We run drone camera crews for film and sports work, and we pay for every repair ourselves. I need a 5-inch FPV quadcopter on eight cells (29.6 V nominal), in the deadcat layout, so that no propeller shows in the flying camera. Plan on 1,000 a year. Each one carries a 360 g battery on top and an action camera of up to 160 g. I want 21 N from each rotor at full throttle, in bursts of up to ten seconds, also on hot summer days.

The flying camera sees 130 degrees across and must tilt by hand from level to at least 30 degrees up. With propellers on, the aircraft has to drop into our 370 by 300 mm case trays. Keep it under 620 g without battery and action camera. It must take what we already own: the 20 mm wide camera with M2 side screws, its 33.5 mm square, 13 mm high video unit (M2 on a 25.5 mm square), action cameras on the standard 3 mm fingers with an M5 bolt, and packs with XT60 plugs. Use the usual motor pattern, M3 on a 16 mm circle, and 5 mm propeller studs, so that we can buy spares anywhere. Leave room for a small positioning module.

They crash every week. A crew member with hex keys must be able to change a broken arm in a field without soldering and without touching the electronics. Knocks should be taken by something soft and cheap. I'd like to build it for about 400 euros, without the video set and the battery. How and where it's made is up to you.

---

**What full throttle asks**

Four rotors at 21 N give 84 N. With an airframe of about 0.56 kg, a 0.36 kg pack and a 0.16 kg action camera, take-off mass is 1.08 kg, or 10.6 N. So the thrust is eight times the weight, and at full throttle everything on the roof presses down with about 78 N per kilogram: 40 N for pack and camera together.

The other load that shapes the frame is the weekly crash. I can't put a force on it, so I arrange for the exposed pieces to be soft, or quick to change.

**Keeping blades out of the picture**

I take a 130 mm propeller, which is the 5-inch class, and a 238 mm diagonal. A square layout puts the front rotors 84 mm out. From the lens, the nearest blade edge then stands about 63 degrees off the nose, inside the camera's 65. I move the front rotors out to x = ±99 and back to y = -55, and put the rear ones at ±93, 85.6. Now the nearest edge stands 77 degrees off with the camera level, and 73 at full tilt, where the lens has drawn back. The price is crowding: front and rear axes are 140.8 mm apart, so the discs clear each other by only 11 mm. Over the discs the aircraft measures 328 by 270 mm, which suits the tray.

**A frame that comes apart at the arms**

A frame routed in one piece has fewer screws, but one broken arm then means stripping the aircraft. I use four separate arms whose roots butt together between a bottom and a middle plate, each 2.5 mm thick. Two M3 screws and one standoff screw, all from below, free an arm. The board stack stands on its own countersunk screws in the middle plate, so it stays put. The motor is unscrewed from the old arm with its leads still soldered. Each arm is flat and turns over to serve the other side, so there are two arm drawings, not four.

Stiffness decides the sheet for the arms and the two plates that clamp them: carbon, routed, with each arm cut along the fibres. It costs much more than phenolic laminate, which serves for the top plate and the cage cheeks. Carbon also conducts, and its cut edges wear insulation, so they must be sanded round where leads cross them; the model still has them sharp. The arm is 13 by 7 mm. The rear one is worst: 21 N × 93 mm over 13 × 7²/6 = 106 mm³ gives 18 MPa, where carbon bears several hundred along its fibres. At a modulus of about 50 GPa its end rises 0.3 mm, where a 5 mm arm would rise 0.8; in laminate, at 7 GPa, the 7 mm arm would rise about 2.

The top plate is 2 mm and stands on the camera cage in front, and on four 23 mm and two 32.5 mm standoffs, turned from 7075. Motor bases, bells and the sides of the camera cage are 7075 too, for low mass.

**Motor and propeller**

The stator is a bought 2207 of 1570 rpm/V, which gives 60/(2π × 1570) = 6.1 mN m per ampere. I estimate that the propeller needs 0.24 N m at about 32,000 rpm for 21 N, so 39 A. The motor is rated 33 A (0.2 N m) and peaks at 45 A (0.27 N m). Full thrust is therefore a burst rating, as the brief allows. A reducer would add mass and wear, so the propeller sits straight on the bell.

Fourteen 1 mm magnets stand in a steel flux ring 1.4 mm thick. With 1.2 T in the gap, half a pole's flux puts 1.2 × 4.28 × 8 / 2 over 1.4 × 8.7 mm, about 1.7 T, in the ring. A 0.8 mm ring would have to carry nearly 3 T, which steel can't. The ring is bonded into a turned and milled bell with an open top for air.

The shaft is ground 420 stainless in two 4 × 9 × 4 bearings. Thrust passes from propeller nut to shaft, end screw and lower bearing, and 21 N is small beside that bearing's static rating of about 220 N. The M3 end screw also lets the rotor be pulled for a bearing change. Propellers are moulded in polycarbonate, three blades, one mould for each hand.

**Current and heat**

Four shafts at 0.24 N m and 3,350 rad/s take 3.2 kW, which is 109 A at 29.6 V before losses. I allow 160 A. An XT60 bears 60 A without a break, so this too is for bursts; at 160 A a 1,530 mAh pack is empty in 34 s. A 50 V capacitor lies across the battery pads, and the transistors are rated 60 V against 33.6 V from a full pack.

The four-in-one speed controller sits low, with two finned heat sinks on its transistors. The flight controller sits above it. Both ride on silicone grommets on a 30.5 mm square. Motor leads run along the arms under PVC covers and enter below the side panels. The battery leads leave through a silicone grommet in the roof, where a tie takes their pull. The video unit stands in the rear bay on 6 mm spacers.

**Camera tilt**

The camera hangs in silicone dampers between two milled cage sides. The pivot is 6 mm below the lens axis. At 35 degrees this draws the lens back by 6 × sin 35° = 3.4 mm; with the pivot on the axis, the lens would stand out of the sloping cage. A second screw runs in an arc slot, whose ends stop the tilt at 0 and 35 degrees. Friction has to hold it between them, which is to be tried at full throttle.

**Soft pieces**

Arm guards, chin bumper, side panels, action camera mount and tail holder are TPU. Printing them would take machine time for every aircraft; at 1,000 a year, and 4,000 guards, moulding serves the price better. It asks for draft and cored thick places. I make the bores 0.2 mm tighter than what they hold, so side panels and tail holder push onto the standoffs without screws. Guards and camera mount have steel sleeves under their screws, because TPU creeps under a clamped head. The chin bumper's two screws lack them and need sleeves 2.5 mm long, in holes widened from 3.4 to 4.3 mm. A peg on each guard stands in a hole in the arm's tip and takes the knocks off the screws.

**Assembly and service**

The standoff screws stand in the bottom plate as pilots; arms and middle plate drop over them. Motors and guards follow, then the speed controller with all its soldering, heat sinks, flight controller and video unit. The tail holder is filled on the bench and pushed down over its standoffs, then the side panels. The camera cage slides in from the front. The top plate is threaded over the battery plug, and the propellers go on last, after the check of motor directions. To reach the boards, the roof comes off.

**Check against the brief**

- 21 N per rotor: to be tested. The torque lies between the motor's rating and its peak.
- Ten-second bursts in summer heat: to be tested. I estimate 22 W lost in the speed controller at 33 A per motor, so nearer 30 W at the 39 A that 21 N takes. It relies on propeller wash. The windings' heating at 39 A, above their 33 A rating, has to be worked out too.
- No blade within 130 degrees: met, with 73 degrees to each side at the worst tilt.
- Tilt to 30 degrees: met, 0 to 35.
- Tray of 370 by 300 mm: met, 328 by 270.
- Under 620 g: the specified dry mass is 561 g, my tally of the pieces. Carbon arms and clamping plates, about 80 cm³ at 0.2 g/cm³ more than laminate, are 16 g of it. Not shown yet: the 59 g left must cover the wires, the boards' components and some 13 g for the thicker arms named below, which have to be added up; to be weighed.
- Payload: to be tested at full thrust, for the roof as well as the mount. The crew brings the battery's straps.
- Cameras, video unit, plug, motor pattern and stud: met, with 23 mm between the cage sides for the 20 mm camera and its dampers, 3.2 mm gaps for the 3 mm fingers, M2 on a 25.5 mm square, an XT60, M3 on a 16 mm circle and an M5 stud.
- Positioning module: room met, by a pocket 19 mm square and 6 mm deep in the tail shelf. A flat way for six 0.8 mm wires leads forward from it into the rear bay, as outside they would be open to knocks; they are threaded before their plug is fitted.
- Arm change without soldering or touching the boards: met, three screws at the root and four at the motor.
- Knocks taken by something soft and cheap: to be tested. Arm tips, nose, flanks and tail are covered in TPU, but the propellers reach beyond it and will often break first.
- 400 euros: not costed; every piece has still to be priced. Two reversible arms and moulded fittings serve it; the carbon of the arms and their clamping plates works against it, and so does the current-limiting lead named below.

The weak spot is the arm's swing. In laminate, with 10 N/mm at its end and about 50 g of motor there, it would swing near 70 Hz, where the flight controller is working. Sports work is hard flying, and an aircraft that shakes out of control can come down on someone, so the arms and the two plates that clamp them are carbon: at about 50 GPa the arm swings near 70 × √(50/7) = 187 Hz, and the dearer sheet has to be costed against the 400 euros. That is clear of the steering but not of the rotors, which in hover turn at 32,000 × √(10.6/84) / 60 = 189 Hz. So the arm must change: 8 mm thick, it would swing near 187 × (8/7)^1.5 = 228 Hz, for longer screws and some 13 g per aircraft. Its shake in hover, and the flight controller's filtering of it, must then be tested before release. There is also no fuse, and pulling the plug is the only isolation. A motor lead crushed in a crash could short the next pack in the pilot's hands, so each aircraft must come with a current-limiting XT60 lead rated for the full pack's 33.6 V, to be used with the propellers off for the first plug-in after every crash or repair. That lead isn't among the pieces yet.

design.py (build123d, millimetres) builds the pieces and their assembly, and ends with product, the parts list, where each made piece names the folder of its shop programs. Its other words: bodies: what moves as one, the first standing still; joins: how the copies of a body hold; joints: a tree, each at 0 in the pose drawn; holds_by: the pair that keeps a setting, or hand, or load; stops: copies that meet at the end of a range; cables: drawn only; order: each copy with the way it comes from, and how far; show: about six seconds of the product at work; yearly: how many are made in a year; spec: the ratings, loads, sizes and flows of such a product; drives: what moves each axis; tools: tool points with their payload; balances: it walks, flies, swims or balances. Part 1 of 3:

FILE: design.py
"""5-inch deadcat FPV quadcopter for eight cells. The nose points to -y and the aircraft's left is +x."""

import functools
import math

from build123d import *


CARBON = "carbon fibre"  # arms and the two plates that clamp them; the arms are cut along the fibres
LAMINATE = "phenolic laminate"
ORANGE = "TPU"  # 95 Shore A; the guards, the camera mount and the tail holder are moulded like the panels, not printed
ALLOY = "aluminium 7075-T6"

# Rotor axes, left side: place, and the way that the arm points
WHEELBASE = 238
FRONT_X, FRONT_Y, FRONT_SWEEP = 99, -55, -23.5
REAR_X, REAR_SWEEP = 93, 43.5
REAR_Y = FRONT_Y + math.sqrt(WHEELBASE**2 - (FRONT_X + REAR_X) ** 2)

# The sandwich, from the floor up
ARM_T, PLATE_T, TOP_T, PAD_T = 7, 2.5, 2, 2
BOTTOM_Z = 5.5
ARM_Z = BOTTOM_Z + PLATE_T
MIDDLE_Z = ARM_Z + ARM_T
DECK_Z = MIDDLE_Z + PLATE_T
SHORT_STANDOFF = 23
TOP_Z = DECK_Z + SHORT_STANDOFF
ROOF_Z = TOP_Z + TOP_T
LONG_STANDOFF = TOP_Z - ARM_Z
STANDOFF_D, STANDOFF_THREAD = 5, 10
M3_HOLE, M3_CORE, M2_HOLE, PRESS_NUT_HOLE = 3.2, 2.5, 2.2, 4.2
FITTING_HOLE = 3.4  # for M3, in the orange pieces
CORNER_R = 1.6
PLAY, DRAFT = 0.15, 1
GRIP, SQUEEZE = 0.2, 0.1  # TPU and rubber are this much tighter than what they hold, and this much taller than their room
LIMITER_D = 4.5  # steel sleeves that take a screw's clamping force through TPU

# Screws through the frame, left side
STACK_PITCH = 30.5  # standard 30.5 mm board pattern
SINK_D = 6.8  # for the stack screws' heads, under the middle plate
FRONT_POST, MIDDLE_POST, TAIL_POST = (15.5, -28.5), (17.5, 28.5), (9.5, 80)
FRONT_ARM_SCREWS = [(6.5, -15), (26.5, -29)]
REAR_ARM_SCREWS = [(7, 4), (28, 14.5)]
CAGE_SCREW_X = 14
MOUNT_SCREWS_Y, CHIN_SCREW_Y, CAGE_FOOT_Y = (-80.5, -60.5), -90, -79
VIDEO_Y, VIDEO_PITCH = 53, 25.5  # standard 25.5 mm video unit pattern

# Arms: the head is drawn about the motor's axis, the root about the aircraft's middle
ARM_W = 13
MOTOR_PCD = 16  # standard 16 x 16 motor pattern, measured through the centre
ARM_HEAD = [(-16, ARM_W / 2), (-9.5, 10.2), (-4, 10.2), (-1, 9.8), (12.2, 9.8), (18.4, 2.7)]
FRONT_ROOT = [(0.1, -5), (0.1, -24), (12, -33), (29, -33.3), (33, -33.4)]  # the four roots butt together
REAR_ROOT = [(27, 31.9), (21, 32.7), (14.5, 32.7), (0.1, 17), (0.1, -4.8), (4.9, -6.9), (19, 6.4), (30, 10), (32.6, 14.5), (32.4, 19.1)]
SHAFT_RELIEF_D, TIP_HOLE_D, TIP_HOLE_X = 7, 4, 12

# Plates, left halves
CLAMP_EDGE = [(29, -33.3), (31.5, -29), (28.5, -24), (21, -15), (21, 5.5), (30, 10), (32.6, 14.5), (29.5, 19), (21.5, 26), (21.5, 32.7)]
BOTTOM_EDGE = [(8, -94), (10.5, -97), (16, -97), (18, -94), (18, -77), (16.2, -74.5), (16.2, -33.3), *CLAMP_EDGE, (17, 37), (17, 69), (14, 75), (14, 84)]
BOTTOM_WINDOWS = [[(2.5, -72), (10, -68), (10, -55), (2.5, -52)], [(2.5, 66), (8.5, 66), (8.5, 74), (2.5, 74)]]
MIDDLE_WINDOW = (16, 11, 22)  # width, length, y
TOP_EDGE = [(7, -79.5), (10, -85), (16, -85), (18, -82), (18, -57), (17, -54), (19.3, -46), (19.3, -21), (16, -16.5), (16, 17), (21.3, 23), (21.3, 32), (16.8, 37), (16.3, 67), (14, 73), (14, 85.5)]
LEAD_SLOT = (14, 18, -43.5)  # width, length, y; the battery plug passes through it on edge
LEAD_X, LINER_PROUD, LINER_FLANGE, LINER_NECK, LINER_WALL, LINER_SLIT = 3, 0.5, 1.5, 3, 1.2, 1  # the grommet in that slot
TOP_WINDOWS = [[(4, -21), (7.6, -19), (7.6, 20), (4, 23)], [(4, 34), (9.2, 36.5), (9.2, 66), (4, 69)]]
PAD_EDGE = [(3.5, -28.5), (9, -33.5), (12.2, -32), (12.2, -26.5), (14.3, -24.8), (18, -23.8), (18, -21), (15, -17), (15, 18), (19.5, 22), (19.5, 25), (15.8, 25), (14, 27), (14, 30), (15.8, 32), (19.5, 32), (19.5, 33.5), (15.8, 37), (15.5, 67), (10.5, 73.5)]
PAD_CORNER = 0.6
PAD_SLOTS = [[(3.3, -24), (7, -27.5), (9.3, -27.5), (9.3, -22), (8.2, -19), (8.2, 19.5), (10.9, 22.5), (10.9, 27.5), (3.3, 25)], [(3.3, 31.5), (9.8, 35), (9.8, 67), (3.3, 70.3)]]

# Motor, heights above the arm
BASE_T, BASE_HUB_D, BASE_LOBE_D = 3.2, 13.6, 5.6
SHOULDER_D, TUBE_D, TUBE_TOP, LAND_D = 12, 10.6, 14.6, 7.8
BEARING_BORE, BEARING_D, BEARING_W, BEARING_Z = 4, 9, 4, 2.5  # 684 ZZ
STATOR_D, STATOR_H, STATOR_Z, TEETH = 22, 7, 7.3, 12
YOKE_D, TOOTH_W, SHOE_T, SLOT_MOUTH = 12.8, 1.6, 0.7, 1.3
COIL_BUILD, COIL_END = 0.8, 1.6
AIR_GAP, MAGNET_T, MAGNET_H, POLES, MAGNET_ARC = 0.15, 1, 8, 14, 22
POCKET_DEPTH, POCKET_D, POCKET_R, POCKET_ARC = 0.7, 26.5, 1, MAGNET_ARC + 0.5  # in the bell's lip, one for the end of each magnet
GLUE = 0.02
RING_T, RING_H = 1.4, 8.7  # the wall carries half of one pole's flux at under 1.7 T
RING_BORE = STATOR_D + 2 * (AIR_GAP + MAGNET_T + GLUE)
RING_D = RING_BORE + 2 * RING_T
BELL_D, BELL_Z, BELL_TOP, BELL_FLOOR, BELL_LIP_D = 28.2, 5.2, 18, 16.5, 22.6
BELL_BORE = RING_D + 2 * GLUE
BELL_CHAMFER, RIM_BREAK, EDGE_BREAK = 0.5, 0.15, 0.3
SPOKES, SPOKE_W, WINDOW_R, WINDOW_D, WINDOW_FLOOR = 6, 1.3, 1.1, 25.8, 16
SEAT_D, SEAT_Z, GRIP_W, GRIP_DEPTH = 11, 19.3, 2, 0.3
SHAFT_D, SHAFT_CHAMFER, THREAD_Z, SHAFT_PRESS = 5, 0.4, 23, 0.03
COLLAR_D, COLLAR_Z = 6.5, 15.7
JOURNAL_D = BEARING_BORE - 0.006  # g5: the rings slide, so that the washer preloads them and the bell pulls off
BEARING_SEAT = BEARING_D - 0.01  # N6
END_THREAD, END_DRILL = 6, 7
SHIM_D, SHIM_T, PRELOAD = 5.6, 0.3, 0.2
LIP_Z = STATOR_Z + STATOR_H
MAGNET_Z = LIP_Z + POCKET_DEPTH - MAGNET_H

# Propeller, 5.1 x 4.7 inches. Rows: radius, trailing edge (across, height), leading edge (across, height), thickness
HUB_D, HUB_H, HUB_BORE, HUB_DRAFT, BLADES = 13.6, 7, 5.1, 1, 3
HUB_CORE_D, HUB_CORE_PCD, HUB_CORE_DEPTH, HUB_CORE_ANGLE = 1.6, 9.2, 4.5, 5  # one core behind the middle of each root, where the pull passes on both sides of it
# The sections are stacked so that pull and thrust together run through the middle of the root
BLADE_ROWS = [(3, -3.4, 2.3, 3.4, 3.6, 3.2), (8, -3.5, 1.6, 5.2, 5, 3.1), (14.5, -2.8, 0.4, 6.8, 6.9, 2.4), (22.5, -2.8, 0.2, 8.3, 7.5, 1.8), (31.5, -2.6, 0.8, 9, 7.2, 1.5),
              (42, -2.3, 1.6, 8.8, 6.4, 1.3), (52, -2.2, 2.3, 6.8, 5.5, 1.2), (60, -2.2, 3, 3.6, 4.8, 1.1), (64.8, -2.4, 3.4, 0.2, 4.1, 1)]
BLADE_EDGE, BLADE_CAMBER, ROOT_R = 0.6, 0.05, 1  # trailing edge and tip are as thin as polycarbonate fills
NUT_H, NUT_FLANGE_D, STUD_PITCH = 7, 11.8, 0.8
SHAFT_TOP = SEAT_Z + HUB_H + NUT_H + STUD_PITCH  # the whole of the nut's nylon ring bears on full thread

# Arm guard, about the motor's axis
GUARD_H, GUARD_KNEE, GUARD_LIMITER = 16.5, 7.5, 2
GUARD_PLAN = [(-2, 12), (13.2, 12), (20.6, 3.5)]
GUARD_SOLE = [(-2, 11.2), (12, 8.3), (16.8, 2.4)]
GUARD_SIDE = [(4.5, 0), (22, 0), (22, GUARD_H), (1.7, GUARD_H), (1.5, GUARD_KNEE), (1.55, 5.5)]
GUARD_CHANNEL = (6, 3)  # width and height, between the sole's two runners
GUARD_PEG = 4  # stands in the arm's tip hole and takes the knocks
HEAD_ROOM = 6.2

# Lead covers on the arms
COVER_SECTION = [(4.6, 0), (3.3, 3.9), (-3.3, 3.9), (-4.6, 0), (-3.5, 0), (-2.7, 2.9), (2.7, 2.9), (3.5, 0)]
COVER_START, FRONT_COVER, REAR_COVER = 23.5, 44, 56
SLEEVE_W, SLEEVE_H, SLEEVE_FROM, SLEEVE_TO = 7.6, 3.8, 12, 23
PHASE_D = 1.8

# Camera cage, as (y, z)
CAGE_IN, CAGE_OUT, CHEEK_T, CAGE_CHAMFER, RAIL_W = 11.5, 18, 1.5, 2, 3.3
CAGE_NOSE = [(-85, TOP_Z), (-91.5, 39.3), (-101.5, 25), (-101.5, 14), (-96.5, ARM_Z)]
CAGE_BACK = [(-71.5, ARM_Z), (-71.5, 15), (-64, 28.5), (-56, 32), (-56, TOP_Z)]
CAGE_NOTCH = (-98.9, 28.8, 7.6, 4)  # middle, length, twice the depth
PANEL_FRONT = [(-73, 8.5), (-74.5, 16), (-66, 31), (-60, 32.5), (-56, 40.3)]
CHEEK_WINDOWS = [[(-88, 31), (-80, 35.5), (-71, 33), (-68.5, 29.5), (-72, 23)], [(-93, 18), (-88, 15), (-77.5, 15), (-76, 19), (-88, 25.5)]]
CHEEK_SCREWS, CHEEK_SCREW_D, CHEEK_HOLE = [(-66, 36), (-84, 11.5)], 2.5, 2.7
CAGE_THREAD, CAGE_DRILL = 6.3, 7.1
TONGUE, TONGUE_T = [(-75.3, 8.5), (-77, 16), (-73.6, 22), (-67.3, 31)], 1.1  # the side panel's front edge, which lies under the cheek
PIVOT_Y, PIVOT_Z, LOCK_R, AXIS_RISE = -81.2, 20.1, 8.5, 6  # the lower screw is the pivot, so that the lens draws back as it tilts up; both lie behind the cheek's windows
TILT, TILT_MOST = 8, 35
DAMPER_WINDOW, DAMPER_AT, DAMPER_R = (12, 14), (-78.8, 24.3), 2.5
DAMPER_PLUG, DAMPER_RIM, DAMPER_SQUEEZE, DAMPER_HOLE, WASHER_T = 2, 1.5, 0.6, 2.06, 0.3
CAMERA_W, CAMERA_H, CAMERA_BACK, CAMERA_FRONT, LENS_D, PUPIL_D = 20, 23.4, 7.5, 18, 14.5, 4

# Chin bumper: plans at three heights, and the lip in front of the plate
BUMPER_KNEE = 3
BUMPER_PLANS = [(0, [(7.5, -100.5), (10, -100), (17, -102), (19, -98), (19, -86), (15, -82.7)]),
                (BUMPER_KNEE, [(7.5, -102.5), (10, -101.2), (17.6, -103), (20, -98), (20, -83), (15, -82.5)]),
                (BOTTOM_Z, [(7.5, -101.5), (10, -99), (16, -100), (18.6, -97.5), (18.8, -83.5), (15, -82.7)])]
BUMPER_TONGUE = [(BOTTOM_Z, 7.5, -101.5), (8.3, 5, -97.5)]  # height, half width, front
BUMPER_POCKETS = [(BOTTOM_Z, -2.5, -88.5, 18, 7.5), (0, BUMPER_KNEE, -97, 13, 4.5)]  # from z, depth, y, width, length

# Action camera mount: standard GoPro fingers, 3 mm with 3.2 mm gaps, for an M5 bolt
MOUNT_LIMITER = 3.5
MOUNT_T = MOUNT_LIMITER + SQUEEZE
MOUNT_EDGE = [(6.5, -80.5), (9, -85), (16, -85), (18.3, -82), (18.3, -57), (14, -53)]
PRONG_SIDE = [(-79.2, ROOF_Z + 2), (-78.9, 61), (-75, 64.8), (-69.5, 64.8), (-65.3, 60.3), (-57, ROOF_Z + 2)]
PRONGS_W, PRONG_T, PRONG_GAP, PRONG_AXIS, PRONG_HOLE = 19, 3, 3.2, (-72, 57.5), 5.3
PRONG_RECESS, PRONG_NUT = (9, 1.2), (8, 2.5)  # across, deep: for an ISO 4762 M5 head and an M5 nut
PRONG_BLEND, PRONG_FLOOR, PRONG_DRAFT = 1.5, 1.5, 0.5

# Side panel. Rows: y, then the outer face as (x, z) from the bottom to the top
PANEL_T, RIB_ROOT, RIB_BEVEL, RIB_DRAFT = 2, 17, 1.8, 0.4
PANEL_ROWS = [(-78, (18.6, 4), (18.6, 14), (18.6, 20), (18.6, 24), (18.6, 30), (18.6, 35), (18.6, 38.5), (18.6, 46)),
              (-56, (18.6, 4), (18.6, 14), (18.6, 20), (18.6, 24), (18.6, 30), (18.6, 35), (18.6, 38.5), (18.6, 46)),
              (-47, (18.8, 4), (18.8, 14), (18.8, 20), (18.8, 24), (18.8, 30), (19, 36), (21.4, 39), (21.6, 46)),
              (-34, (19.4, 4), (19.8, 14), (20.2, 20), (20.2, 24), (20.2, 30), (21.4, 34.5), (21.9, 38), (21.5, 46)),
              (-23.5, (21, 4), (21, 17), (21, 21), (21, 23), (21, 31), (22.3, 33.5), (22, 38), (21.4, 46)),
              (-21, (23.6, 4), (24.6, 17), (25.4, 22.3), (24.6, 23.3), (24, 31), (23.2, 33.5), (22.2, 38), (21.4, 46)),
              (-14, (24, 4), (25.8, 18), (27.6, 24.6), (26.6, 25.8), (26.2, 34.2), (25, 35.2), (23.6, 38.3), (15, 46)),
              (10, (24, 4), (26, 19.6), (28.2, 28.8), (26.7, 30.2), (26, 38.9), (24.2, 39.9), (23.4, 40.5), (18, 46)),
              (16, (24, 4), (25.8, 20), (28.3, 29.7), (26.6, 31.2), (25.8, 37.2), (25, 39.4), (24, 40.8), (19.4, 46)),
              (23.5, (24, 4), (25.4, 20.8), (28.4, 31), (26, 32.3), (24.6, 37), (24.4, 39), (24.2, 40.6), (23, 46)),
              (33, (23.6, 4), (25, 18), (26, 23.4), (25.2, 29), (24.4, 36), (24, 39), (23.8, 41), (23.2, 46)),
              (40, (22.6, 4), (24, 18), (24, 23), (23.6, 29), (23, 36), (22.6, 37.4), (21, 39.4), (19, 46)),
              (52, (21, 4), (21.4, 18), (21.6, 23), (21.6, 29), (21.2, 36), (21, 37.7), (19.4, 39.6), (18.6, 46)),
              (71, (18, 4), (18.4, 18), (18.6, 23), (18.8, 29), (19, 36), (19, 41), (18.4, 42.5), (18.2, 46))]
PANEL_SIDE = [*PANEL_FRONT, (-50.5, 40.3), (-49.5, 42.8), (-21.5, 41.8), (-18, 40.2), (10.5, 41), (14.5, 44), (34.5, 43), (39, 39.8), (52, 40.2), (62, 42.2), (66, 42), (66, 36.5), (47, 28),
              (46, 23), (42, DECK_Z), (32, DECK_Z), (27, 20.8), (12.5, 20), (10.5, DECK_Z), (-12, DECK_Z), (-14.5, 20.2), (-27, 20.2), (-31, DECK_Z), (-34, DECK_Z), (-34, 13.5), (-38, 7), (-68.5, 7)]
# Louvre ribs. Rows: y, crest's x, its lower and upper edge
RIBS = [[(-58, 18.4, 38.6, 40.6), (-50.5, 20.5, 38.4, 40.8), (-43, 22.2, 38, 40), (-41.5, 20.5, 38.4, 39.6)],
        [(-62, 18.4, 32.2, 35.3), (-54.5, 21, 31.3, 34.7), (-37, 21.8, 30.5, 33.7), (-29, 22.2, 31, 34.3), (-24, 21.4, 31.8, 33.2)],
        [(-70, 18.4, 25, 28), (-61, 21.4, 23.9, 27.1), (-35, 22, 22.9, 26.3), (-24, 22.2, 25.4, 28.7)],
        [(-75, 18.4, 17.8, 20.4), (-66, 21.4, 16.9, 19.6), (-35.5, 22, 15.5, 18.8), (-22, 23.4, 20, 23)],
        [(-76, 18.4, 8.3, 12.8), (-69, 21.2, 7.8, 12.2), (-33, 21.4, 7.8, 10.8)]]
VENTS = [[(-50.4, 37.6), (-45, 37.4), (-45.8, 35.8), (-50, 35.8)], [(-54, 30.4), (-47.8, 30), (-49.6, 28.2), (-54.2, 28.4)], [(-62, 23.2), (-54.8, 23), (-57, 20.8), (-62, 20.9)],
         [(-67, 16.2), (-62.5, 16), (-64.2, 13.6), (-67, 13.6)], [(-57, 15.4), (-41, 14.8), (-42, 13.4), (-56, 14)],
         [(-24.8, 32.8), (-22.6, 32.6), (-21.4, 30.5), (-21.6, 26.8), (-22.4, 24.6), (-23.2, 24.6), (-23.2, 29.6), (-24.8, 31.2)], [(56.5, 36), (60, 37.8), (61.5, 37.2), (57, 34.6)]]
# Raised from the wall: the rim round the curved vent, and the two facets of the shield
PLAQUES, PLAQUE_T = [[(-26.5, 34), (-22, 34), (-19.4, 31), (-19.8, 25.6), (-21.6, 23), (-23.4, 23), (-23.4, 29.4), (-26.5, 32)],
                     [(13.5, 38), (17.5, 39.8), (25, 38.4), (29, 31.4), (23, 32.4), (15.5, 31.6)], [(14.5, 28.4), (23.5, 29.8), (30.5, 23), (25.5, 22), (18, 23.6)]], 0.6
PANEL_EYE = (63.4, 40.6, 1.3)  # y, z, diameter
LUG_D, LUGS_Z = 7.4, [(DECK_Z, DECK_Z + 5), (TOP_Z - 6, TOP_Z)]  # closed sleeves round the standoffs
STRAP, STRAP_T = [(18.2, 58), (18.2, 66), (13, 81.2), (6.4, 78)], 2  # ties the panel's tip to the tail standoff
USB_WINDOW = (18.6, 7.4, -2.3)  # length, height, y; in the right panel only

# Tail holder, as (y, z)
TAIL_FRONT, TAIL_BACK, TAIL_W, POST_BORE = 75.5, 88, 27, STANDOFF_D - GRIP
TAIL_BODY = [(TAIL_FRONT, ARM_Z - SQUEEZE), (TAIL_BACK, ARM_Z - SQUEEZE), (TAIL_BACK, TOP_Z + SQUEEZE), (TAIL_FRONT, TOP_Z + SQUEEZE)]  # squeezed between the plates
TAIL_HEAD = [(84, 26), (91.5, 34.5), (99.5, 38.5), (100.5, 42.8), (97, 42.8), (94.5, 41.5), (86, 41.5), (84, 38)]
TAIL_FIN = [(88, 41), (91, 48.5), (94, 48.5), (105, 43.2), (103, 39), (91.5, 33)]
TAIL_SHELF = [(86, 37.5), (131, 20.8), (128, 11.8), (108.5, 18.6), (86, 26.8)]
TAIL_BOSS = [(84.3, 28), (108, 21), (113.5, 19), (113.5, 14.4), (115.3, 12.3), (114.8, 9), (112, 6.2), (91.5, 7), (89, BOTTOM_Z), (84.3, BOTTOM_Z)]
TAIL_SCOOP = [(89, 17), (101, 15.5), (102.6, 10.2), (108, 9.2), (108, 8), (89, 9.5)]
TAIL_HEAD_W, TAIL_FIN_W, SHELF_W, TAIL_BOSS_W = 25, 8, 24, 20
SHELF_POCKET, SHELF_POCKET_DEPTH = 19, 6  # for a positioning module
TAIL_PASSAGE = (11, 12, 31, 14)  # width, height, z, depth; for the coaxial leads
MODULE_WAY = (6, 2.4, 26.5, 35)  # likewise; for the positioning module's wires, from its pocket to the front
TAIL_CORES = [(9, 4, 27.2, 27), (4, 4, 37.6, 18.5), (6, 3, 17.8, 35), (8, 3, 11, 22)]  # likewise; they keep the walls even
TAIL_DIMPLE, TAIL_EYE = (81, 32.7, 4.5, 5.5), (85, 22.5, 2.4)  # y, z, then length and height, or diameter
SHELF_RECESS = (16, 4.9, 16, 5.5, 5)  # along the shelf, below its top, length, height, depth
COAX_D, COAX_WAY, ANTENNA_WAY = 1.1, 2.7, 17  # the ways pass a U.FL plug
ANTENNA_ROOT, ANTENNA_LEAN, ANTENNA_SPLAY = (10.3, 95, 42.3), 31, 51
STEM_D, STEM_IN, STEM_OUT, CAP_D, CAP_H, SOCKET_D = 3.5, 13, 27, 14, 16, 7.5
ROD_D, ROD_L, ROD_AT, ROD_KNOB = 2.2, 50, (105, 11.5), (2.9, 2.4)
ROD_THROAT, ROD_BOSS = 1.4, (2.6, 6)  # the boss where the coax leaves, across and long
BUZZER_D, BUZZER_H, BUZZER_Z, SOUND_PORT, SOUND_ROOM = 9, 5.5, 19.3, 3, (7, 30)  # the room behind it, across and deep
RECEIVER, RECEIVER_Z, RECEIVER_OUT = (12, 19, 3.6), 9, 4.5  # its end with the U.FL socket and the solder pads stands out of the holder
TAIL_CHAMFER, TAIL_CORNER = 0.7, 1

# Boards and bought electrics
BOARD_T, BOARD_HOLE, BOARD_R = 1.6, 4, 3
ESC_EDGE = [(9.2, -31.2), (10.5, -24.5), (17.2, -24.5), (20.5, -21.3), (20.5, 21.3), (17.2, 24.5), (12, 24.5), (9.5, 26.5)]
FC_W, FC_L = 38, 39
THIN_NUT_H, GROMMET_D, GROMMET_FOOT, GROMMET_LIP = 1.5, 6.4, 3.8, 1.5
GROMMET_H = GROMMET_FOOT + BOARD_T + GROMMET_LIP
FET_X, FETS_Y, FET_SIZE = 13.6, (2.8, 8.4, 21.2), (6, 5, 1)  # one half bridge, back to back, at each place
HEAT_W, HEAT_L, HEAT_T, HEAT_EAR_R, HEAT_SEAT, FIN_T, FIN_H, FINS = 7, 47.4, 1.2, 3.2, 8, 1, 1.3, 3
THERMAL_PAD_T = 0.75  # squeezed to 0.5
ESC_Z = DECK_Z + THIN_NUT_H + GROMMET_FOOT
HEAT_Z = ESC_Z + BOARD_T + GROMMET_LIP
FC_Z = ESC_Z + GROMMET_H + HEAT_T
PHASE_PAD_X, PHASE_PADS_Y, PHASE_HOLE = 18.7, (*FETS_Y[:2], 19.6), 1.3
BATTERY_PAD, BATTERY_HOLE = (5.2, -27.6), 3.4
ESC_SOCKET_X, HARNESS_X, VIDEO_SOCKET_X, SOCKET_H, SOCKET_INSET = -2, -5.6, 6, 1.5, 0.7
ESC_SOCKET_Z, FC_SOCKET_Z = ESC_Z + BOARD_T + SOCKET_H, FC_Z + BOARD_T + SOCKET_H
HARNESS_WAYS, VIDEO_WAYS, WAY_PITCH, SH_GRIP, SH_NOSE = 8, 6, 1, 2.2, 1.3  # standard JST SH plugs
RECEIVER_PADS, BUZZER_PADS, PAD_PITCH = (17.3, 6.5), (17.3, -3), 2
VIDEO_W, VIDEO_H, VIDEO_LIFT, VIDEO_PORT = 33.5, 13, 6, (9, 9)  # the port's x and height
VIDEO_Z = ARM_Z + VIDEO_LIFT
SPACER_FLATS, SPACER_STUD, SPACER_THREAD = 4, 3, 4.2
CAPACITOR_D, CAPACITOR_L, CAPACITOR_Y, TIE_Y = 12.5, 30, -53.5, -59
PLUG_W, PLUG_H, PLUG_L, PLUG_PITCH, PLUG_AT = 16, 8.4, 24, 7.2, (0, -13, 66.4)  # standard XT60
LEAD_D, SIGNAL_D, TIE_W, TIE_T, TIE_HEAD = 4.5, 0.8, 2.5, 1, (4.5, 3.4)

UP = (Align.CENTER, Align.CENTER, Align.MIN)
DOWN = (Align.CENTER, Align.CENTER, Align.MAX)


def both(points):
    """Points of the left side, and their twins on the right."""
    return [(side * x, y) for x, y in points for side in (1, -1)]


def whole(half):
    """The closed outline that a left half and its mirror image make."""
    return [*half, *((-x, y) for x, y in reversed(half))]


def square(pitch, y=0):
    return both([(pitch / 2, y - pitch / 2), (pitch / 2, y + pitch / 2)])


def anticlockwise(points):
    return points[::-1] if sum(a[0] * b[1] - b[0] * a[1] for a, b in zip(points, [*points[1:], points[0]])) < 0 else points


def polygon(points, radius=0):
    """A face through the points, with its corners rounded."""
    with BuildSketch(mode=Mode.PRIVATE) as sketch:
        Polygon(*anticlockwise(points), align=None)
        if radius:
            fillet(sketch.vertices(), radius)
    return sketch.sketch


def prism(points, x0, x1, radius=0):
    """A (y, z) outline drawn out from x0 to x1."""
    face = Plane.YZ.offset(x0) * polygon(points, radius).face()
    return Solid.extrude(face, (x1 - x0, 0, 0))


def turned(points):
    """An (r, z) outline swept round the z axis."""
    return Solid.revolve(Plane.XZ * polygon(points).face(), 360, Axis.Z)


def lofted(sections):
    """A solid with straight sides through sections of corner points."""
    return Solid.make_loft([Wire.make_polygon(section) for section in sections], ruled=True)


def inset(chain, by):
    """An open line of points, moved sideways to its left."""
    normals = [Vector(a[1] - b[1], b[0] - a[0]).normalized() for a, b in zip(chain, chain[1:])]
    pairs = zip([normals[0], *normals], [*normals, normals[-1]])
    return [tuple(Vector(p) + (m + n) * (by / (1 + m.dot(n))))[:2] for p, (m, n) in zip(chain, pairs)]


def arm_place(rear, side=1, z=0):
    """The frame at a motor's axis whose x points out along the arm."""
    x, y, sweep = (REAR_X, REAR_Y, REAR_SWEEP) if rear else (FRONT_X, FRONT_Y, FRONT_SWEEP)
    return Location((side * x, y, z), (0, 0, sweep if side > 0 else 180 - sweep))


MOTOR_SCREWS = [(u * MOTOR_PCD / math.sqrt(8), v * MOTOR_PCD / math.sqrt(8)) for u in (1, -1) for v in (1, -1)]
ARM_SCREWS = both(FRONT_ARM_SCREWS + REAR_ARM_SCREWS)
SHORT_POSTS, TAIL_POSTS = both([FRONT_POST, MIDDLE_POST]), both([TAIL_POST])
STACK_SCREWS, VIDEO_SCREWS = square(STACK_PITCH), square(VIDEO_PITCH, VIDEO_Y)
MOUNT_SCREWS = both([(CAGE_SCREW_X, y) for y in MOUNT_SCREWS_Y])
CAMERA_HOLES = [(side, z) for side in (1, -1) for z in (-AXIS_RISE, LOCK_R - AXIS_RISE)]
CHIN_SCREWS, CAGE_FOOT_SCREWS = both([(CAGE_SCREW_X, CHIN_SCREW_Y)]), both([(CAGE_SCREW_X, CAGE_FOOT_Y)])


# ---------------------------------------------------------------- frame pieces


def arm(rear, root, screws):
    """A flat arm; turned over, it serves on the right. Three screws from below free it; the fourth hole lets a key reach the stack screw."""
    def local(points):
        return [tuple((arm_place(rear).inverse() * Pos(p)).position)[:2] for p in points]

    with BuildPart() as part:
        with BuildSketch():
            add(polygon([*((u, -v) for u, v in ARM_HEAD), *reversed(ARM_HEAD), *local(root)], CORNER_R))
        extrude(amount=ARM_T)
        with Locations(*MOTOR_SCREWS, *local(screws)):
            Hole(M3_HOLE / 2)
        Hole(SHAFT_RELIEF_D / 2)
        with Locations((TIP_HOLE_X, 0)):
            Hole(TIP_HOLE_D / 2)
    return part.part


def make_front_arm():
    return arm(False, FRONT_ROOT, [*FRONT_ARM_SCREWS, FRONT_POST, (STACK_PITCH / 2, -STACK_PITCH / 2)])


def make_rear_arm():
    return arm(True, REAR_ROOT, [*REAR_ARM_SCREWS, MIDDLE_POST, (STACK_PITCH / 2, STACK_PITCH / 2)])


def paired_windows(outlines, radius):
    return [polygon([(side * x, y) for x, y in points], radius) for points in outlines for side in (1, -1)]


def make_bottom_plate():
    with BuildPart() as plate:
        with BuildSketch():
            add(polygon(whole(BOTTOM_EDGE), CORNER_R))
            add(paired_windows(BOTTOM_WINDOWS, CORNER_R), mode=Mode.SUBTRACT)
        extrude(amount=PLATE_T)
        with Locations(*ARM_SCREWS, *SHORT_POSTS, *TAIL_POSTS, *STACK_SCREWS, *CHIN_SCREWS, *CAGE_FOOT_SCREWS):
            Hole(M3_HOLE / 2)
        with Locations(*VIDEO_SCREWS):
            Hole(M2_HOLE / 2)
    return plate.part


def make_middle_plate():
    with BuildPart() as plate:
        with BuildSketch():
            add(polygon(whole(CLAMP_EDGE), CORNER_R))
            with Locations((0, MIDDLE_WINDOW[2])):
                RectangleRounded(*MIDDLE_WINDOW[:2], 2 * CORNER_R, mode=Mode.SUBTRACT)
        extrude(amount=PLATE_T)
        with Locations(*SHORT_POSTS):
            Hole(M3_HOLE / 2)
        with Locations(*from_below(STACK_SCREWS, 0)):
            CounterSinkHole(M3_HOLE / 2, SINK_D / 2, counter_sink_angle=90)
        with Locations(*ARM_SCREWS):
            Hole(PRESS_NUT_HOLE / 2)
    return plate.part


def make_top_plate():
    with BuildPart() as plate:
        with BuildSketch():
            add(polygon(whole(TOP_EDGE), CORNER_R))
            add(paired_windows(TOP_WINDOWS, 1.1), mode=Mode.SUBTRACT)
            with Locations((0, LEAD_SLOT[2])):
                RectangleRounded(*LEAD_SLOT[:2], 2 * CORNER_R, mode=Mode.SUBTRACT)
        extrude(amount=TOP_T)
        with Locations(*SHORT_POSTS, *TAIL_POSTS, *MOUNT_SCREWS):
            Hole(M3_HOLE / 2)
    return plate.part


def make_battery_pad():
    with BuildPart() as pad:
        with BuildSketch():
            add(polygon(whole(PAD_EDGE), PAD_CORNER))
            add(paired_windows(PAD_SLOTS, PAD_CORNER), mode=Mode.SUBTRACT)
        extrude(amount=PAD_T)
    return pad.part


def standoff(length):
    with BuildPart() as post:
        Cylinder(STANDOFF_D / 2, length, align=UP)
        chamfer(post.edges().filter_by(GeomType.CIRCLE), EDGE_BREAK)
        Hole(M3_CORE / 2)
        with Locations((0, 0, 0), (0, 0, length - STANDOFF_THREAD)):
            Cylinder(1.5, STANDOFF_THREAD, align=UP, mode=Mode.SUBTRACT)  # M3
    return post.part


def make_short_standoff():
    return standoff(SHORT_STANDOFF)


def make_long_standoff():
    return standoff(LONG_STANDOFF)


def lead_cover(length):
    with BuildPart() as cover:
        with BuildSketch(Plane.YZ):
            add(polygon(COVER_SECTION))
        extrude(amount=length)
    return cover.part


def make_front_lead_cover():
    return lead_cover(FRONT_COVER)


def make_rear_lead_cover():
    return lead_cover(REAR_COVER)


# ---------------------------------------------------------------- camera cage


def extended(chain, by=14):
    """The line of points with its first and last stretch drawn on."""
    first, last = ((Vector(a) + (Vector(a) - Vector(b)).normalized() * by) for a, b in ((chain[0], chain[1]), (chain[-1], chain[-2])))
    return [tuple(first)[:2], *chain[1:-1], tuple(last)[:2]]


def behind_nose(by):
    """All that lies more than so far behind the cage's front edge."""
    front = inset(extended(CAGE_NOSE), by)
    return [*front, (-45, front[-1][1]), (-45, 50), (front[0][0], 50)]


def cheek_seat(play=0):
    """The recess behind the front rail, open to the top, the bottom and the back."""
    rail = inset(extended(CAGE_NOSE[1:]), RAIL_W + play)
    return polygon([*rail, (-45, rail[-1][1]), (-45, rail[0][1])], CORNER_R + 1)


def tongue_seat():
    """The rebate under the cheek, open to the bottom and the back, for the side panel's tongue."""
    (y0, _), *front, (y1, z1) = inset(TONGUE, 2 * PLAY)
    return polygon([(y0, 0), *front, (y1, z1 + PLAY), (-45, z1 + PLAY), (-45, 0)], CORNER_R)


def cage_outline():
    y, z, length, width = CAGE_NOTCH
    slope = Vector(CAGE_NOSE[1]) - Vector(CAGE_NOSE[2])
    with BuildSketch(mode=Mode.PRIVATE) as sketch:
        add(polygon([*CAGE_NOSE, *CAGE_BACK]))
        fillet(sketch.vertices().sort_by_distance(CAGE_BACK[1])[0], 2 * CORNER_R)
        fillet(sketch.vertices().sort_by_distance(CAGE_BACK[2])[0], 2 * CORNER_R)
        with Locations((y, z)):
            RectangleRounded(length, width, CORNER_R, rotation=math.degrees(math.atan2(slope.Y, slope.X)), mode=Mode.SUBTRACT)
    return sketch.sketch


def damper_outline(more=0):
    with BuildSketch(mode=Mode.PRIVATE) as sketch:
        with Locations(DAMPER_AT):
            RectangleRounded(DAMPER_WINDOW[0] + 2 * more, DAMPER_WINDOW[1] + 2 * more, DAMPER_R + more)
    return sketch.sketch


CAGE_HOLES = [*(((CAGE_SCREW_X, y, TOP_Z), -1) for y in MOUNT_SCREWS_Y), *(((CAGE_SCREW_X, y, ARM_Z), 1) for y in (CHIN_SCREW_Y, CAGE_FOOT_Y))]


@functools.cache
def make_left_cage_side():
    with BuildPart() as side:
        with BuildSketch(Plane.YZ.offset(CAGE_IN)):
            add(cage_outline())
            add(damper_outline(), mode=Mode.SUBTRACT)
            with Locations(*CHEEK_SCREWS):
                Circle(CHEEK_SCREW_D / 2, mode=Mode.SUBTRACT)  # M2.5
        extrude(amount=CAGE_OUT - CAGE_IN)
        # the broad chamfer on the front rail
        faces = [Plane.YZ.offset(CAGE_OUT - depth) * polygon(behind_nose(CAGE_CHAMFER - depth)).face() for depth in (CAGE_OUT - CAGE_IN + 1, -1)]
        add(Solid.make_loft([face.outer_wire() for face in faces], ruled=True), mode=Mode.INTERSECT)
        with BuildSketch(Plane.YZ.offset(CAGE_OUT - CHEEK_T)):
            add(cheek_seat())
        extrude(amount=CHEEK_T, mode=Mode.SUBTRACT)
        with BuildSketch(Plane.YZ.offset(CAGE_OUT - CHEEK_T)):
            add(tongue_seat())
        extrude(amount=-TONGUE_T, mode=Mode.SUBTRACT)
        for at, way in CAGE_HOLES:
            with Locations(Plane(at, z_dir=(0, 0, way))):
                Cylinder(1.5, CAGE_THREAD, align=UP, mode=Mode.SUBTRACT)  # M3
                Cylinder(M3_CORE / 2, CAGE_DRILL, align=UP, mode=Mode.SUBTRACT)
    return side.part


def make_right_cage_side():
    return mirror(make_left_cage_side(), Plane.YZ)


def make_cage_cheek():
    """Laminate face of the cage, drawn flat with x along the aircraft; turned over, it serves on the right."""
    back = [(y - 2 * PLAY, z) for y, z in PANEL_FRONT]
    with BuildPart() as cheek:
        with BuildSketch() as sketch:
            add(polygon([(-110, back[0][1]), *back, (-110, back[-1][1])]))
            fillet(sketch.vertices().sort_by_distance(back[1])[0], CORNER_R)
            fillet(sketch.vertices().sort_by_distance(back[2])[0], CORNER_R)
            add(cheek_seat(PLAY), mode=Mode.INTERSECT)
            add([polygon(window, 1.1) for window in CHEEK_WINDOWS], mode=Mode.SUBTRACT)
        extrude(amount=CHEEK_T)
        with Locations(*CHEEK_SCREWS):
            Hole(CHEEK_HOLE / 2)
    return cheek.part


@functools.cache
def make_left_camera_damper():
    with BuildPart() as damper:
        with BuildSketch(Plane.YZ.offset(CAMERA_W / 2)):
            add(damper_outline(DAMPER_RIM))
        extrude(amount=CAGE_IN - CAMERA_W / 2)
        with BuildSketch(Plane.YZ.offset(CAGE_IN)):
            add(damper_outline(GRIP / 2))
        extrude(amount=DAMPER_PLUG)
        chamfer(damper.edges().group_by(Axis.X)[-1], EDGE_BREAK)
        with BuildSketch(Plane.YZ):
            with Locations((PIVOT_Y, PIVOT_Z)):
                Circle(DAMPER_HOLE / 2)
            SlotArc(tilt_arc(), DAMPER_HOLE)
        extrude(amount=CAGE_OUT, mode=Mode.SUBTRACT)
    return damper.part


def tilt_arc():
    """The way of the lock screw, whose ends are the camera's stops."""
    return Edge.make_three_point_arc(*((PIVOT_Y + LOCK_R * math.sin(a), PIVOT_Z + LOCK_R * math.cos(a)) for a in map(math.radians, (0, TILT_MOST / 2, TILT_MOST))))


def make_right_camera_damper():
    return mirror(make_left_camera_damper(), Plane.YZ)


# ---------------------------------------------------------------- orange fittings


def faceted(plans):
    """A solid with flat facets through (height, left half) plans."""
    return lofted([[(x, y, z) for x, y in whole(half)] for z, half in plans])


def make_arm_guard():
    def across(half):
        return [*half, *((u, -v) for u, v in reversed(half))]

    with BuildPart() as guard:
        for z, half in ((0, GUARD_SOLE), (GUARD_KNEE, GUARD_PLAN)):
            with BuildSketch(Plane.XY.offset(z)):
                add(polygon(across(half)))
        loft(ruled=True)
        with BuildSketch(Plane.XY.offset(GUARD_KNEE)):
            add(polygon(across(GUARD_PLAN)))
        extrude(amount=GUARD_H - GUARD_KNEE, taper=DRAFT)
        chamfer(guard.edges().group_by(Axis.Z)[-1], 0.5)
        with BuildSketch(Plane.XZ):
            add(polygon(GUARD_SIDE))
        extrude(amount=GUARD_H, both=True, mode=Mode.INTERSECT)
        with BuildSketch(Plane.XY.offset(ARM_Z)):
            add(polygon(across([(-5, ARM_HEAD[-2][1]), *ARM_HEAD[-2:]])))
        extrude(amount=GUARD_H, taper=-DRAFT, mode=Mode.SUBTRACT)
        with Locations((TIP_HOLE_X, 0, ARM_Z)):
            Cone(TIP_HOLE_D / 2, TIP_HOLE_D / 2 - GRIP, GUARD_PEG, align=UP)
        with BuildSketch(Plane.XY.offset(GUARD_CHANNEL[1])):
            Rectangle(2 * GUARD_SIDE[1][0], GUARD_CHANNEL[0])
        extrude(amount=-GUARD_CHANNEL[1], taper=-10 * DRAFT, mode=Mode.SUBTRACT)
        with BuildSketch(Plane.XY.offset(ARM_Z - GUARD_LIMITER - SQUEEZE)):
            for u, v in MOTOR_SCREWS[:2]:
                SlotCenterPoint((0, v), (u, v), HEAD_ROOM)
        extrude(amount=-ARM_Z, taper=-DRAFT, mode=Mode.SUBTRACT)
        with Locations(*MOTOR_SCREWS[:2]):
            Hole((LIMITER_D - GRIP) / 2)
    return guard.part


def make_chin_bumper():
    plate_front = BOTTOM_EDGE[0][1] - 2 * PLAY
    with BuildPart() as bumper:
        add(faceted(BUMPER_PLANS))
        add(faceted([(z, [(half, front), (half, plate_front)]) for z, half, front in BUMPER_TONGUE]))
        with Locations(*CHIN_SCREWS):
            Hole(FITTING_HOLE / 2)
            Cone(HEAD_ROOM / 2 + 0.1, HEAD_ROOM / 2, BUMPER_KNEE, align=UP, mode=Mode.SUBTRACT)
        for z, depth, y, width, length in BUMPER_POCKETS:
            with BuildSketch(Plane.XY.offset(z)):
                with Locations((0, y)):
                    RectangleRounded(width, length, CORNER_R)
            extrude(amount=depth, taper=3, mode=Mode.SUBTRACT)
    return bumper.part


def mount_bolt_way():
    """The bolt's hole with the recess for its head, and the nut's pocket on the right."""
    with BuildPart(mode=Mode.PRIVATE) as way:
        with BuildSketch(Plane.YZ.offset(PRONG_NUT[1] - PRONGS_W / 2)) as pocket:
            with Locations(PRONG_AXIS):
                RegularPolygon(PRONG_NUT[0] / 2, 6, major_radius=False, rotation=30)
        extrude(pocket.sketch, -PRONGS_W, taper=-DRAFT)
        with Locations(Plane.YZ.offset(PRONGS_W / 2 - PRONG_RECESS[1])), Locations(PRONG_AXIS):
            Cylinder(PRONG_RECESS[0] / 2, PRONGS_W, align=UP)
            Cylinder(PRONG_HOLE / 2, PRONGS_W, align=DOWN)
    return way.part


def make_camera_mount():
    """The fingers and their gaps have their standard sizes at the bolt."""
    def flank(x, way, low):
        return [(x + way * (PRONG_AXIS[1] - z) * math.tan(math.radians(PRONG_DRAFT)), z) for z in (low, high)]

    deck, high, foot = ROOF_Z + MOUNT_T, PRONG_SIDE[2][1] + 1, PRONGS_W / 2 + 2 * PRONG_BLEND
    with BuildPart(mode=Mode.PRIVATE) as prongs:
        with BuildSketch(Plane.XZ.offset(-PRONG_AXIS[0])) as section:
            add(polygon(whole([(foot, ROOF_Z), (foot, deck), *flank(PRONGS_W / 2, 1, deck)])))
            fillet(section.vertices().group_by(Axis.Y)[1].sort_by(Axis.X)[1:3], PRONG_BLEND)
            gap = [*flank(PRONG_T / 2, 1, deck + PRONG_FLOOR), *flank(PRONG_T / 2 + PRONG_GAP, -1, deck + PRONG_FLOOR)[::-1]]
            add(paired_windows([gap], 0.8), mode=Mode.SUBTRACT)
        extrude(amount=PRONGS_W, both=True)
        add(prism(PRONG_SIDE, -foot, foot), mode=Mode.INTERSECT)
    with BuildPart() as mount:
        with BuildSketch(Plane.XY.offset(ROOF_Z)):
            add(polygon(whole(MOUNT_EDGE), 1))
        extrude(amount=MOUNT_T, taper=DRAFT)
        chamfer(mount.edges().group_by(Axis.Z)[-1], 0.6)
        add(prongs.part)
        add(mount_bolt_way(), mode=Mode.SUBTRACT)
        with Locations(*MOUNT_SCREWS):
            Cylinder((LIMITER_D - GRIP) / 2, deck, align=UP, mode=Mode.SUBTRACT)
    return mount.part


def make_guard_limiter():
    return ring(LIMITER_D, M3_HOLE, GUARD_LIMITER)


def make_mount_limiter():
    return ring(LIMITER_D, M3_HOLE, MOUNT_LIMITER)


def inside_panel(depth, back=0):
    """All that lies more than so far inside the side panel's outer face, back to the plane x = back."""
    return lofted([[*((x - depth, y, z) for x, z in face), (back, y, face[-1][1]), (back, y, face[0][1])] for y, *face in PANEL_ROWS])


def panel_lug(post, low, high, web=None):
    """A sleeve for the standoff and its web to the wall, with draft toward the middle of the aircraft."""
    (x, y), r, reach = post, LUG_D / 2, 10
    flare = reach * math.tan(math.radians(DRAFT))
    with BuildPart(mode=Mode.PRIVATE) as lug:
        with BuildSketch(Plane.XY.offset(low - 1)):
            with Locations(post):
                Circle(r)
            add(polygon(web or [(x, y - r), (x + reach, y - r - flare), (x + reach, y + r + flare), (x, y + r)]))
        extrude(amount=high - low + 2)
        with BuildSketch(Plane.XZ):
            add(polygon([(x - reach, low + flare), (x + reach, low - flare), (x + reach, high + flare), (x - reach, high - flare)]))
        extrude(amount=WHEELBASE, both=True, mode=Mode.INTERSECT)
    return lug.part


def post_pins(posts, low, high):
    """The bores that grip the standoffs."""
    return [Pos(x, y, low) * Solid.make_cylinder(POST_BORE / 2, high - low) for x, y in posts]


def before_panel(x0, x1):
    """The room in front of the panel's edge, beside its tongue."""
    (y0, z0), (y1, z1) = PANEL_FRONT[0], PANEL_FRONT[2]
    return prism([(y0, z0 - 1), *PANEL_FRONT[:3], (y1, z1 + 1), (y0 - 6, z1 + 1), (y0 - 6, z0 - 1)], x0, x1)


@functools.cache
def make_left_side_panel():
    under_cheek = CAGE_OUT - CHEEK_T
    with BuildPart() as panel:
        add(inside_panel(0))
        for rib in RIBS:
            add(lofted([[(RIB_ROOT, y, low - RIB_DRAFT), (x, y, low), (x, y, high), (RIB_ROOT, y, high + RIB_BEVEL)] for y, x, low, high in rib]))
        for points in PLAQUES:
            add(prism(points, RIB_ROOT, 40) & inside_panel(-PLAQUE_T))
        add(inside_panel(PANEL_T, -1), mode=Mode.SUBTRACT)
        add(prism(PANEL_SIDE, 0, 40), mode=Mode.INTERSECT)
        for points in VENTS:
            add(prism(points, 0, 40), mode=Mode.SUBTRACT)
        with BuildSketch(Plane.YZ):
            with Locations(PANEL_EYE[:2]):
                Circle(PANEL_EYE[2] / 2)
        extrude(amount=40, mode=Mode.SUBTRACT)
        add(prism([*TONGUE, *((y + 2, z) for y, z in PANEL_FRONT[2::-1])], under_cheek - TONGUE_T, RIB_ROOT) - before_panel(under_cheek, 40))
        room = inside_panel(PANEL_T / 2)
        add([panel_lug(post, *heights) & room for post in (FRONT_POST, MIDDLE_POST) for heights in LUGS_Z])
        add(panel_lug(TAIL_POST, TOP_Z - STRAP_T, TOP_Z, STRAP))
        add(post_pins([FRONT_POST, MIDDLE_POST, TAIL_POST], 0, ROOF_Z), mode=Mode.SUBTRACT)
    return panel.part


def make_right_side_panel():
    length, height, y = USB_WINDOW
    with BuildPart() as panel:
        add(mirror(make_left_side_panel(), Plane.YZ, mode=Mode.PRIVATE))
        with BuildSketch(Plane.YZ):
            with Locations((y, FC_Z + BOARD_T + 1.6)):
                RectangleRounded(length, height, 2.5)
        extrude(amount=-40, mode=Mode.SUBTRACT)
    return panel.part


def antenna_place(side):
    """The frame at the mouth of an antenna's socket, with z along the stem and x outward."""
    lean, splay = math.radians(ANTENNA_LEAN), math.radians(ANTENNA_SPLAY)
    x, y, z = ANTENNA_ROOT
    stem = Vector(side * math.sin(lean) * math.cos(splay), math.sin(lean) * math.sin(splay), math.cos(lean))
    return Plane((side * x, y, z), x_dir=Vector(side, 0, 0) - stem * abs(stem.X), z_dir=stem).location

def antenna_bore():
    """Drilled along the stem: a lead-in, the length that grips it, and the way for its lead."""
    bore, way = (STEM_D - GRIP) / 2, COAX_WAY / 2
    return turned([(0, -ANTENNA_WAY - 0.6 * way), (way, -ANTENNA_WAY), (way, -STEM_IN - 0.6 * (bore - way)), (bore, -STEM_IN), (bore, -EDGE_BREAK), (bore + EDGE_BREAK, 0), (0, 0)])


def shelf_plane():
    """On top of the shelf at its root, with y toward its tip."""
    root, tip = Vector(0, *TAIL_SHELF[0]), Vector(0, *TAIL_SHELF[1])
    return Plane(root, x_dir=(1, 0, 0), z_dir=Vector(1, 0, 0).cross(tip - root))


def shelf_pocket():
    """Its floor slopes with the shelf; its walls stand upright."""
    middle = math.dist(*TAIL_SHELF[:2]) - SHELF_POCKET / 2 - 1.5
    floor = shelf_plane().offset(-SHELF_POCKET_DEPTH)
    centre = floor.from_local_coords((0, middle))
    with BuildPart(mode=Mode.PRIVATE) as pocket:
        with BuildSketch(Plane.XY.offset(centre.Z - SHELF_POCKET_DEPTH)):
            with Locations((0, centre.Y)):
                RectangleRounded(SHELF_POCKET, SHELF_POCKET * floor.z_dir.Z, 1)
        extrude(amount=4 * SHELF_POCKET_DEPTH, taper=-DRAFT)
        split(bisect_by=floor)
    return pocket.part


def tail_hollows():
    """All that opens to the front: the seats of receiver and buzzer, the ways of the leads and of the sound, and the cores."""
    def hollow(depth, taper=DRAFT / 2):
        extrude(amount=-depth - 1, taper=taper)

    front, (width, length, height) = Plane.XZ.offset(1 - TAIL_FRONT), RECEIVER
    with BuildPart(mode=Mode.PRIVATE) as hollows:
        for across, high, z, depth in (TAIL_PASSAGE, MODULE_WAY, *TAIL_CORES):
            with BuildSketch(front):
                with Locations((0, z)):
                    RectangleRounded(across, high, 1)
            hollow(depth)
        with BuildSketch(front):
            with Locations((0, RECEIVER_Z + height / 2)):
                RectangleRounded(width, height, 0.3)
        hollow(length - RECEIVER_OUT)
        for d, z, depth in ((BUZZER_D, BUZZER_Z, BUZZER_H), (SOUND_ROOM[0], BUZZER_Z, SOUND_ROOM[1]), (COAX_WAY + 0.5, ROD_AT[1], ROD_AT[0] - TAIL_FRONT)):
            with BuildSketch(front):
                with Locations((0, z)):
                    Circle(d / 2)
            hollow(depth, DRAFT if d == BUZZER_D else DRAFT / 2)
        for across, low, high, depth in ((SOUND_PORT, BUZZER_Z, TAIL_PASSAGE[2], TAIL_PASSAGE[3] - 1), (2 * COAX_D, ROD_AT[1], RECEIVER_Z + height + COAX_D + 0.2, length)):
            with BuildSketch(front):
                with Locations((0, low)):
                    Rectangle(across, high - low, align=(Align.CENTER, Align.MIN))
            hollow(depth)
    return hollows.part


def drafted(outline, width, edge):
    """A (y, z) outline drawn out from the middle to half its width, with draft and a chamfer."""
    points, slope = anticlockwise(outline), math.tan(math.radians(DRAFT))
    chain = [points[-1], *points, points[0]]
    return lofted([[(x, y, z) for y, z in inset(chain, x * slope + more)[1:-1]] for x, more in ((0, 0), (width / 2 - edge, 0), (width / 2, edge))])


def tail_lead_ins():
    """The funnels at the foot of the standoffs' bores."""
    return [Pos(x, y, ARM_Z - SQUEEZE) * Solid.make_cone(POST_BORE / 2 + 0.5, POST_BORE / 2, 0.8) for x, y in TAIL_POSTS]


def tail_body():
    """The tail holder's outside."""
    def recess(width, depth):
        return Plane.YZ.offset(width / 2 - depth)

    with BuildPart() as tail:
        add(drafted(TAIL_BODY, TAIL_W, TAIL_CORNER))
        for outline, width in ((TAIL_HEAD, TAIL_HEAD_W), (TAIL_FIN, TAIL_FIN_W), (TAIL_SHELF, SHELF_W), (TAIL_BOSS, TAIL_BOSS_W)):
            add(drafted(outline, width, TAIL_CHAMFER))
        with BuildSketch(Plane(antenna_place(1))):
            with Locations((-SOCKET_D / 2, 0)):
                SlotCenterToCenter(SOCKET_D, SOCKET_D)
        extrude(amount=2 - STEM_IN)
        with BuildSketch(Plane(antenna_place(1))):
            with Locations((SOCKET_D / 2, 0)):
                Rectangle(2 * SOCKET_D - 2, SOCKET_D - 2)
        extrude(amount=SOCKET_D, taper=-10 * DRAFT, mode=Mode.SUBTRACT)
        split(bisect_by=Plane.YZ)
        with BuildSketch(recess(TAIL_BOSS_W, 1.5)):
            add(polygon(TAIL_SCOOP))
        extrude(amount=TAIL_W, mode=Mode.SUBTRACT)
        with BuildSketch(recess(TAIL_W, 0.5)):
            with Locations(TAIL_DIMPLE[:2]):
                Rectangle(*TAIL_DIMPLE[2:])
        with BuildSketch(recess(TAIL_W, 2)):
            with Locations(TAIL_EYE[:2]):
                Circle(TAIL_EYE[2] / 2)
        extrude(amount=2, mode=Mode.SUBTRACT)
        along, below, length, height, depth = SHELF_RECESS
        with BuildSketch(Plane(shelf_plane().location * Pos(SHELF_W / 2 - depth, along, -below) * Rot(Y=90))):
            RectangleRounded(height, length, 0.8)
        extrude(amount=TAIL_W, taper=-DRAFT, mode=Mode.SUBTRACT)
        # the seat of the side panel's strap
        with BuildSketch(Plane.YZ.offset(TAIL_POST[0] - LUG_D / 2 - PLAY)):
            with Locations((TAIL_POST[1] + LUG_D / 2 + PLAY, TOP_Z - STRAP_T + GRIP)):
                Rectangle(2 * LUG_D, 2 * STRAP_T, align=(Align.MAX, Align.MIN))
        extrude(amount=TAIL_W, taper=-DRAFT, mode=Mode.SUBTRACT)
        # the receiver's antenna snaps in from behind, lead first
        with BuildSketch(Plane.YZ):
            with Locations(ROD_AT):
                Circle((ROD_D - GRIP) / 2)
                add(polygon([(0, ROD_THROAT / 2), (1.6, ROD_THROAT / 2), (12, ROD_D), (12, -ROD_D), (1.6, -ROD_THROAT / 2), (0, -ROD_THROAT / 2)]))
        extrude(amount=TAIL_W, taper=-DRAFT / 2, mode=Mode.SUBTRACT)
        mirror(about=Plane.YZ)
    return tail.part


def make_tail_holder():
    with BuildPart() as tail:
        add(tail_body())
        add([tail_hollows(), shelf_pocket(), *post_pins(TAIL_POSTS, 0, ROOF_Z)], mode=Mode.SUBTRACT)
        add(tail_lead_ins(), mode=Mode.SUBTRACT)
        with Locations(antenna_place(1), antenna_place(-1)):
            add(antenna_bore(), mode=Mode.SUBTRACT)
    return tail.part


def make_lead_grommet():
    """Lines the top plate's slot. A tie closes its slit neck on the battery leads, so that a pull ends at its flange under the plate."""
    width, length, _ = LEAD_SLOT
    with BuildPart() as grommet:
        with BuildSketch():
            RectangleRounded(width + GRIP, length + GRIP, 2 * CORNER_R)
        extrude(amount=TOP_T + LINER_PROUD)
        chamfer(grommet.edges().group_by(Axis.Z)[-1], LINER_PROUD)
        with BuildSketch():
            RectangleRounded(width + 2 * LINER_FLANGE, length + 2 * LINER_FLANGE, 2 * CORNER_R + LINER_FLANGE)
        extrude(amount=-LINER_WALL)
        with BuildSketch():
            add(liner_neck())
        extrude(amount=-LINER_WALL - LINER_NECK)
        with BuildSketch():
            with GridLocations(2 * LEAD_X, 0, 2, 1):
                Circle((LEAD_D - GRIP) / 2)
            with GridLocations(2 * LEAD_X + width, 0, 2, 1):
                Rectangle(width, LINER_SLIT)
        extrude(amount=length, both=True, mode=Mode.SUBTRACT)
    return grommet.part


def liner_neck(more=0):
    with BuildSketch(mode=Mode.PRIVATE) as sketch:
        SlotCenterToCenter(2 * LEAD_X, LEAD_D + 2 * (LINER_WALL + more))
    return sketch.sketch


# ---------------------------------------------------------------- motor and propeller


def base_outline():
    with BuildSketch(mode=Mode.PRIVATE) as sketch:
        Circle(BASE_HUB_D / 2)
        for angle in (45, -45):
            SlotCenterToCenter(MOTOR_PCD, BASE_LOBE_D, rotation=angle)
        fillet([v for v in sketch.vertices() if abs(v.center().length - BASE_HUB_D / 2) < 0.01 and min(abs(v.X), abs(v.Y)) > 0.1], CORNER_R)
    return sketch.sketch


def make_motor_base():
    seat, land, lead = BEARING_SEAT / 2, LAND_D / 2, 0.2
    with BuildPart() as base:
        with BuildSketch():
            add(base_outline())
        extrude(amount=BASE_T)
        add(turned([(0, 0), (SHOULDER_D / 2, 0), (SHOULDER_D / 2, STATOR_Z), (TUBE_D / 2, STATOR_Z), (TUBE_D / 2, TUBE_TOP - lead), (TUBE_D / 2 - lead, TUBE_TOP), (0, TUBE_TOP)]))
        add(turned([(0, 0), (seat + EDGE_BREAK, 0), (seat, EDGE_BREAK), (seat, BEARING_Z + BEARING_W), (land, BEARING_Z + BEARING_W), (land, TUBE_TOP - BEARING_W),
                    (seat, TUBE_TOP - BEARING_W), (seat, TUBE_TOP - lead), (seat + lead, TUBE_TOP), (0, TUBE_TOP)]), mode=Mode.SUBTRACT)
        with Locations(*MOTOR_SCREWS):
            Hole(1.5)  # M3
    return base.part


def bell_window():
    """One opening between two spokes, lying about +x."""
    half = math.radians(180 / SPOKES)
    apex = SPOKE_W / 2 / math.sin(half)
    with BuildSketch(mode=Mode.PRIVATE) as sketch:
        Circle(WINDOW_D / 2)
        Circle(SEAT_D / 2 + 0.2, mode=Mode.SUBTRACT)
        add(polygon([(apex, 0), (apex + BELL_D, -BELL_D * math.tan(half)), (apex + BELL_D, BELL_D * math.tan(half))]), mode=Mode.INTERSECT)
        fillet([v for v in sketch.vertices() if abs(v.Y) > 0.1], WINDOW_R)
    return sketch.sketch


def magnet_pocket():
    """The seat of one magnet's end, lying about +x."""
    side = BELL_D * math.tan(math.radians(POCKET_ARC / 2))
    with BuildSketch(mode=Mode.PRIVATE) as sketch:
        Circle(POCKET_D / 2)
        add(polygon([(0, 0), (BELL_D, -side), (BELL_D, side)]), mode=Mode.INTERSECT)
        fillet([v for v in sketch.vertices() if abs(v.Y) > 0.1], POCKET_R)
    return sketch.sketch
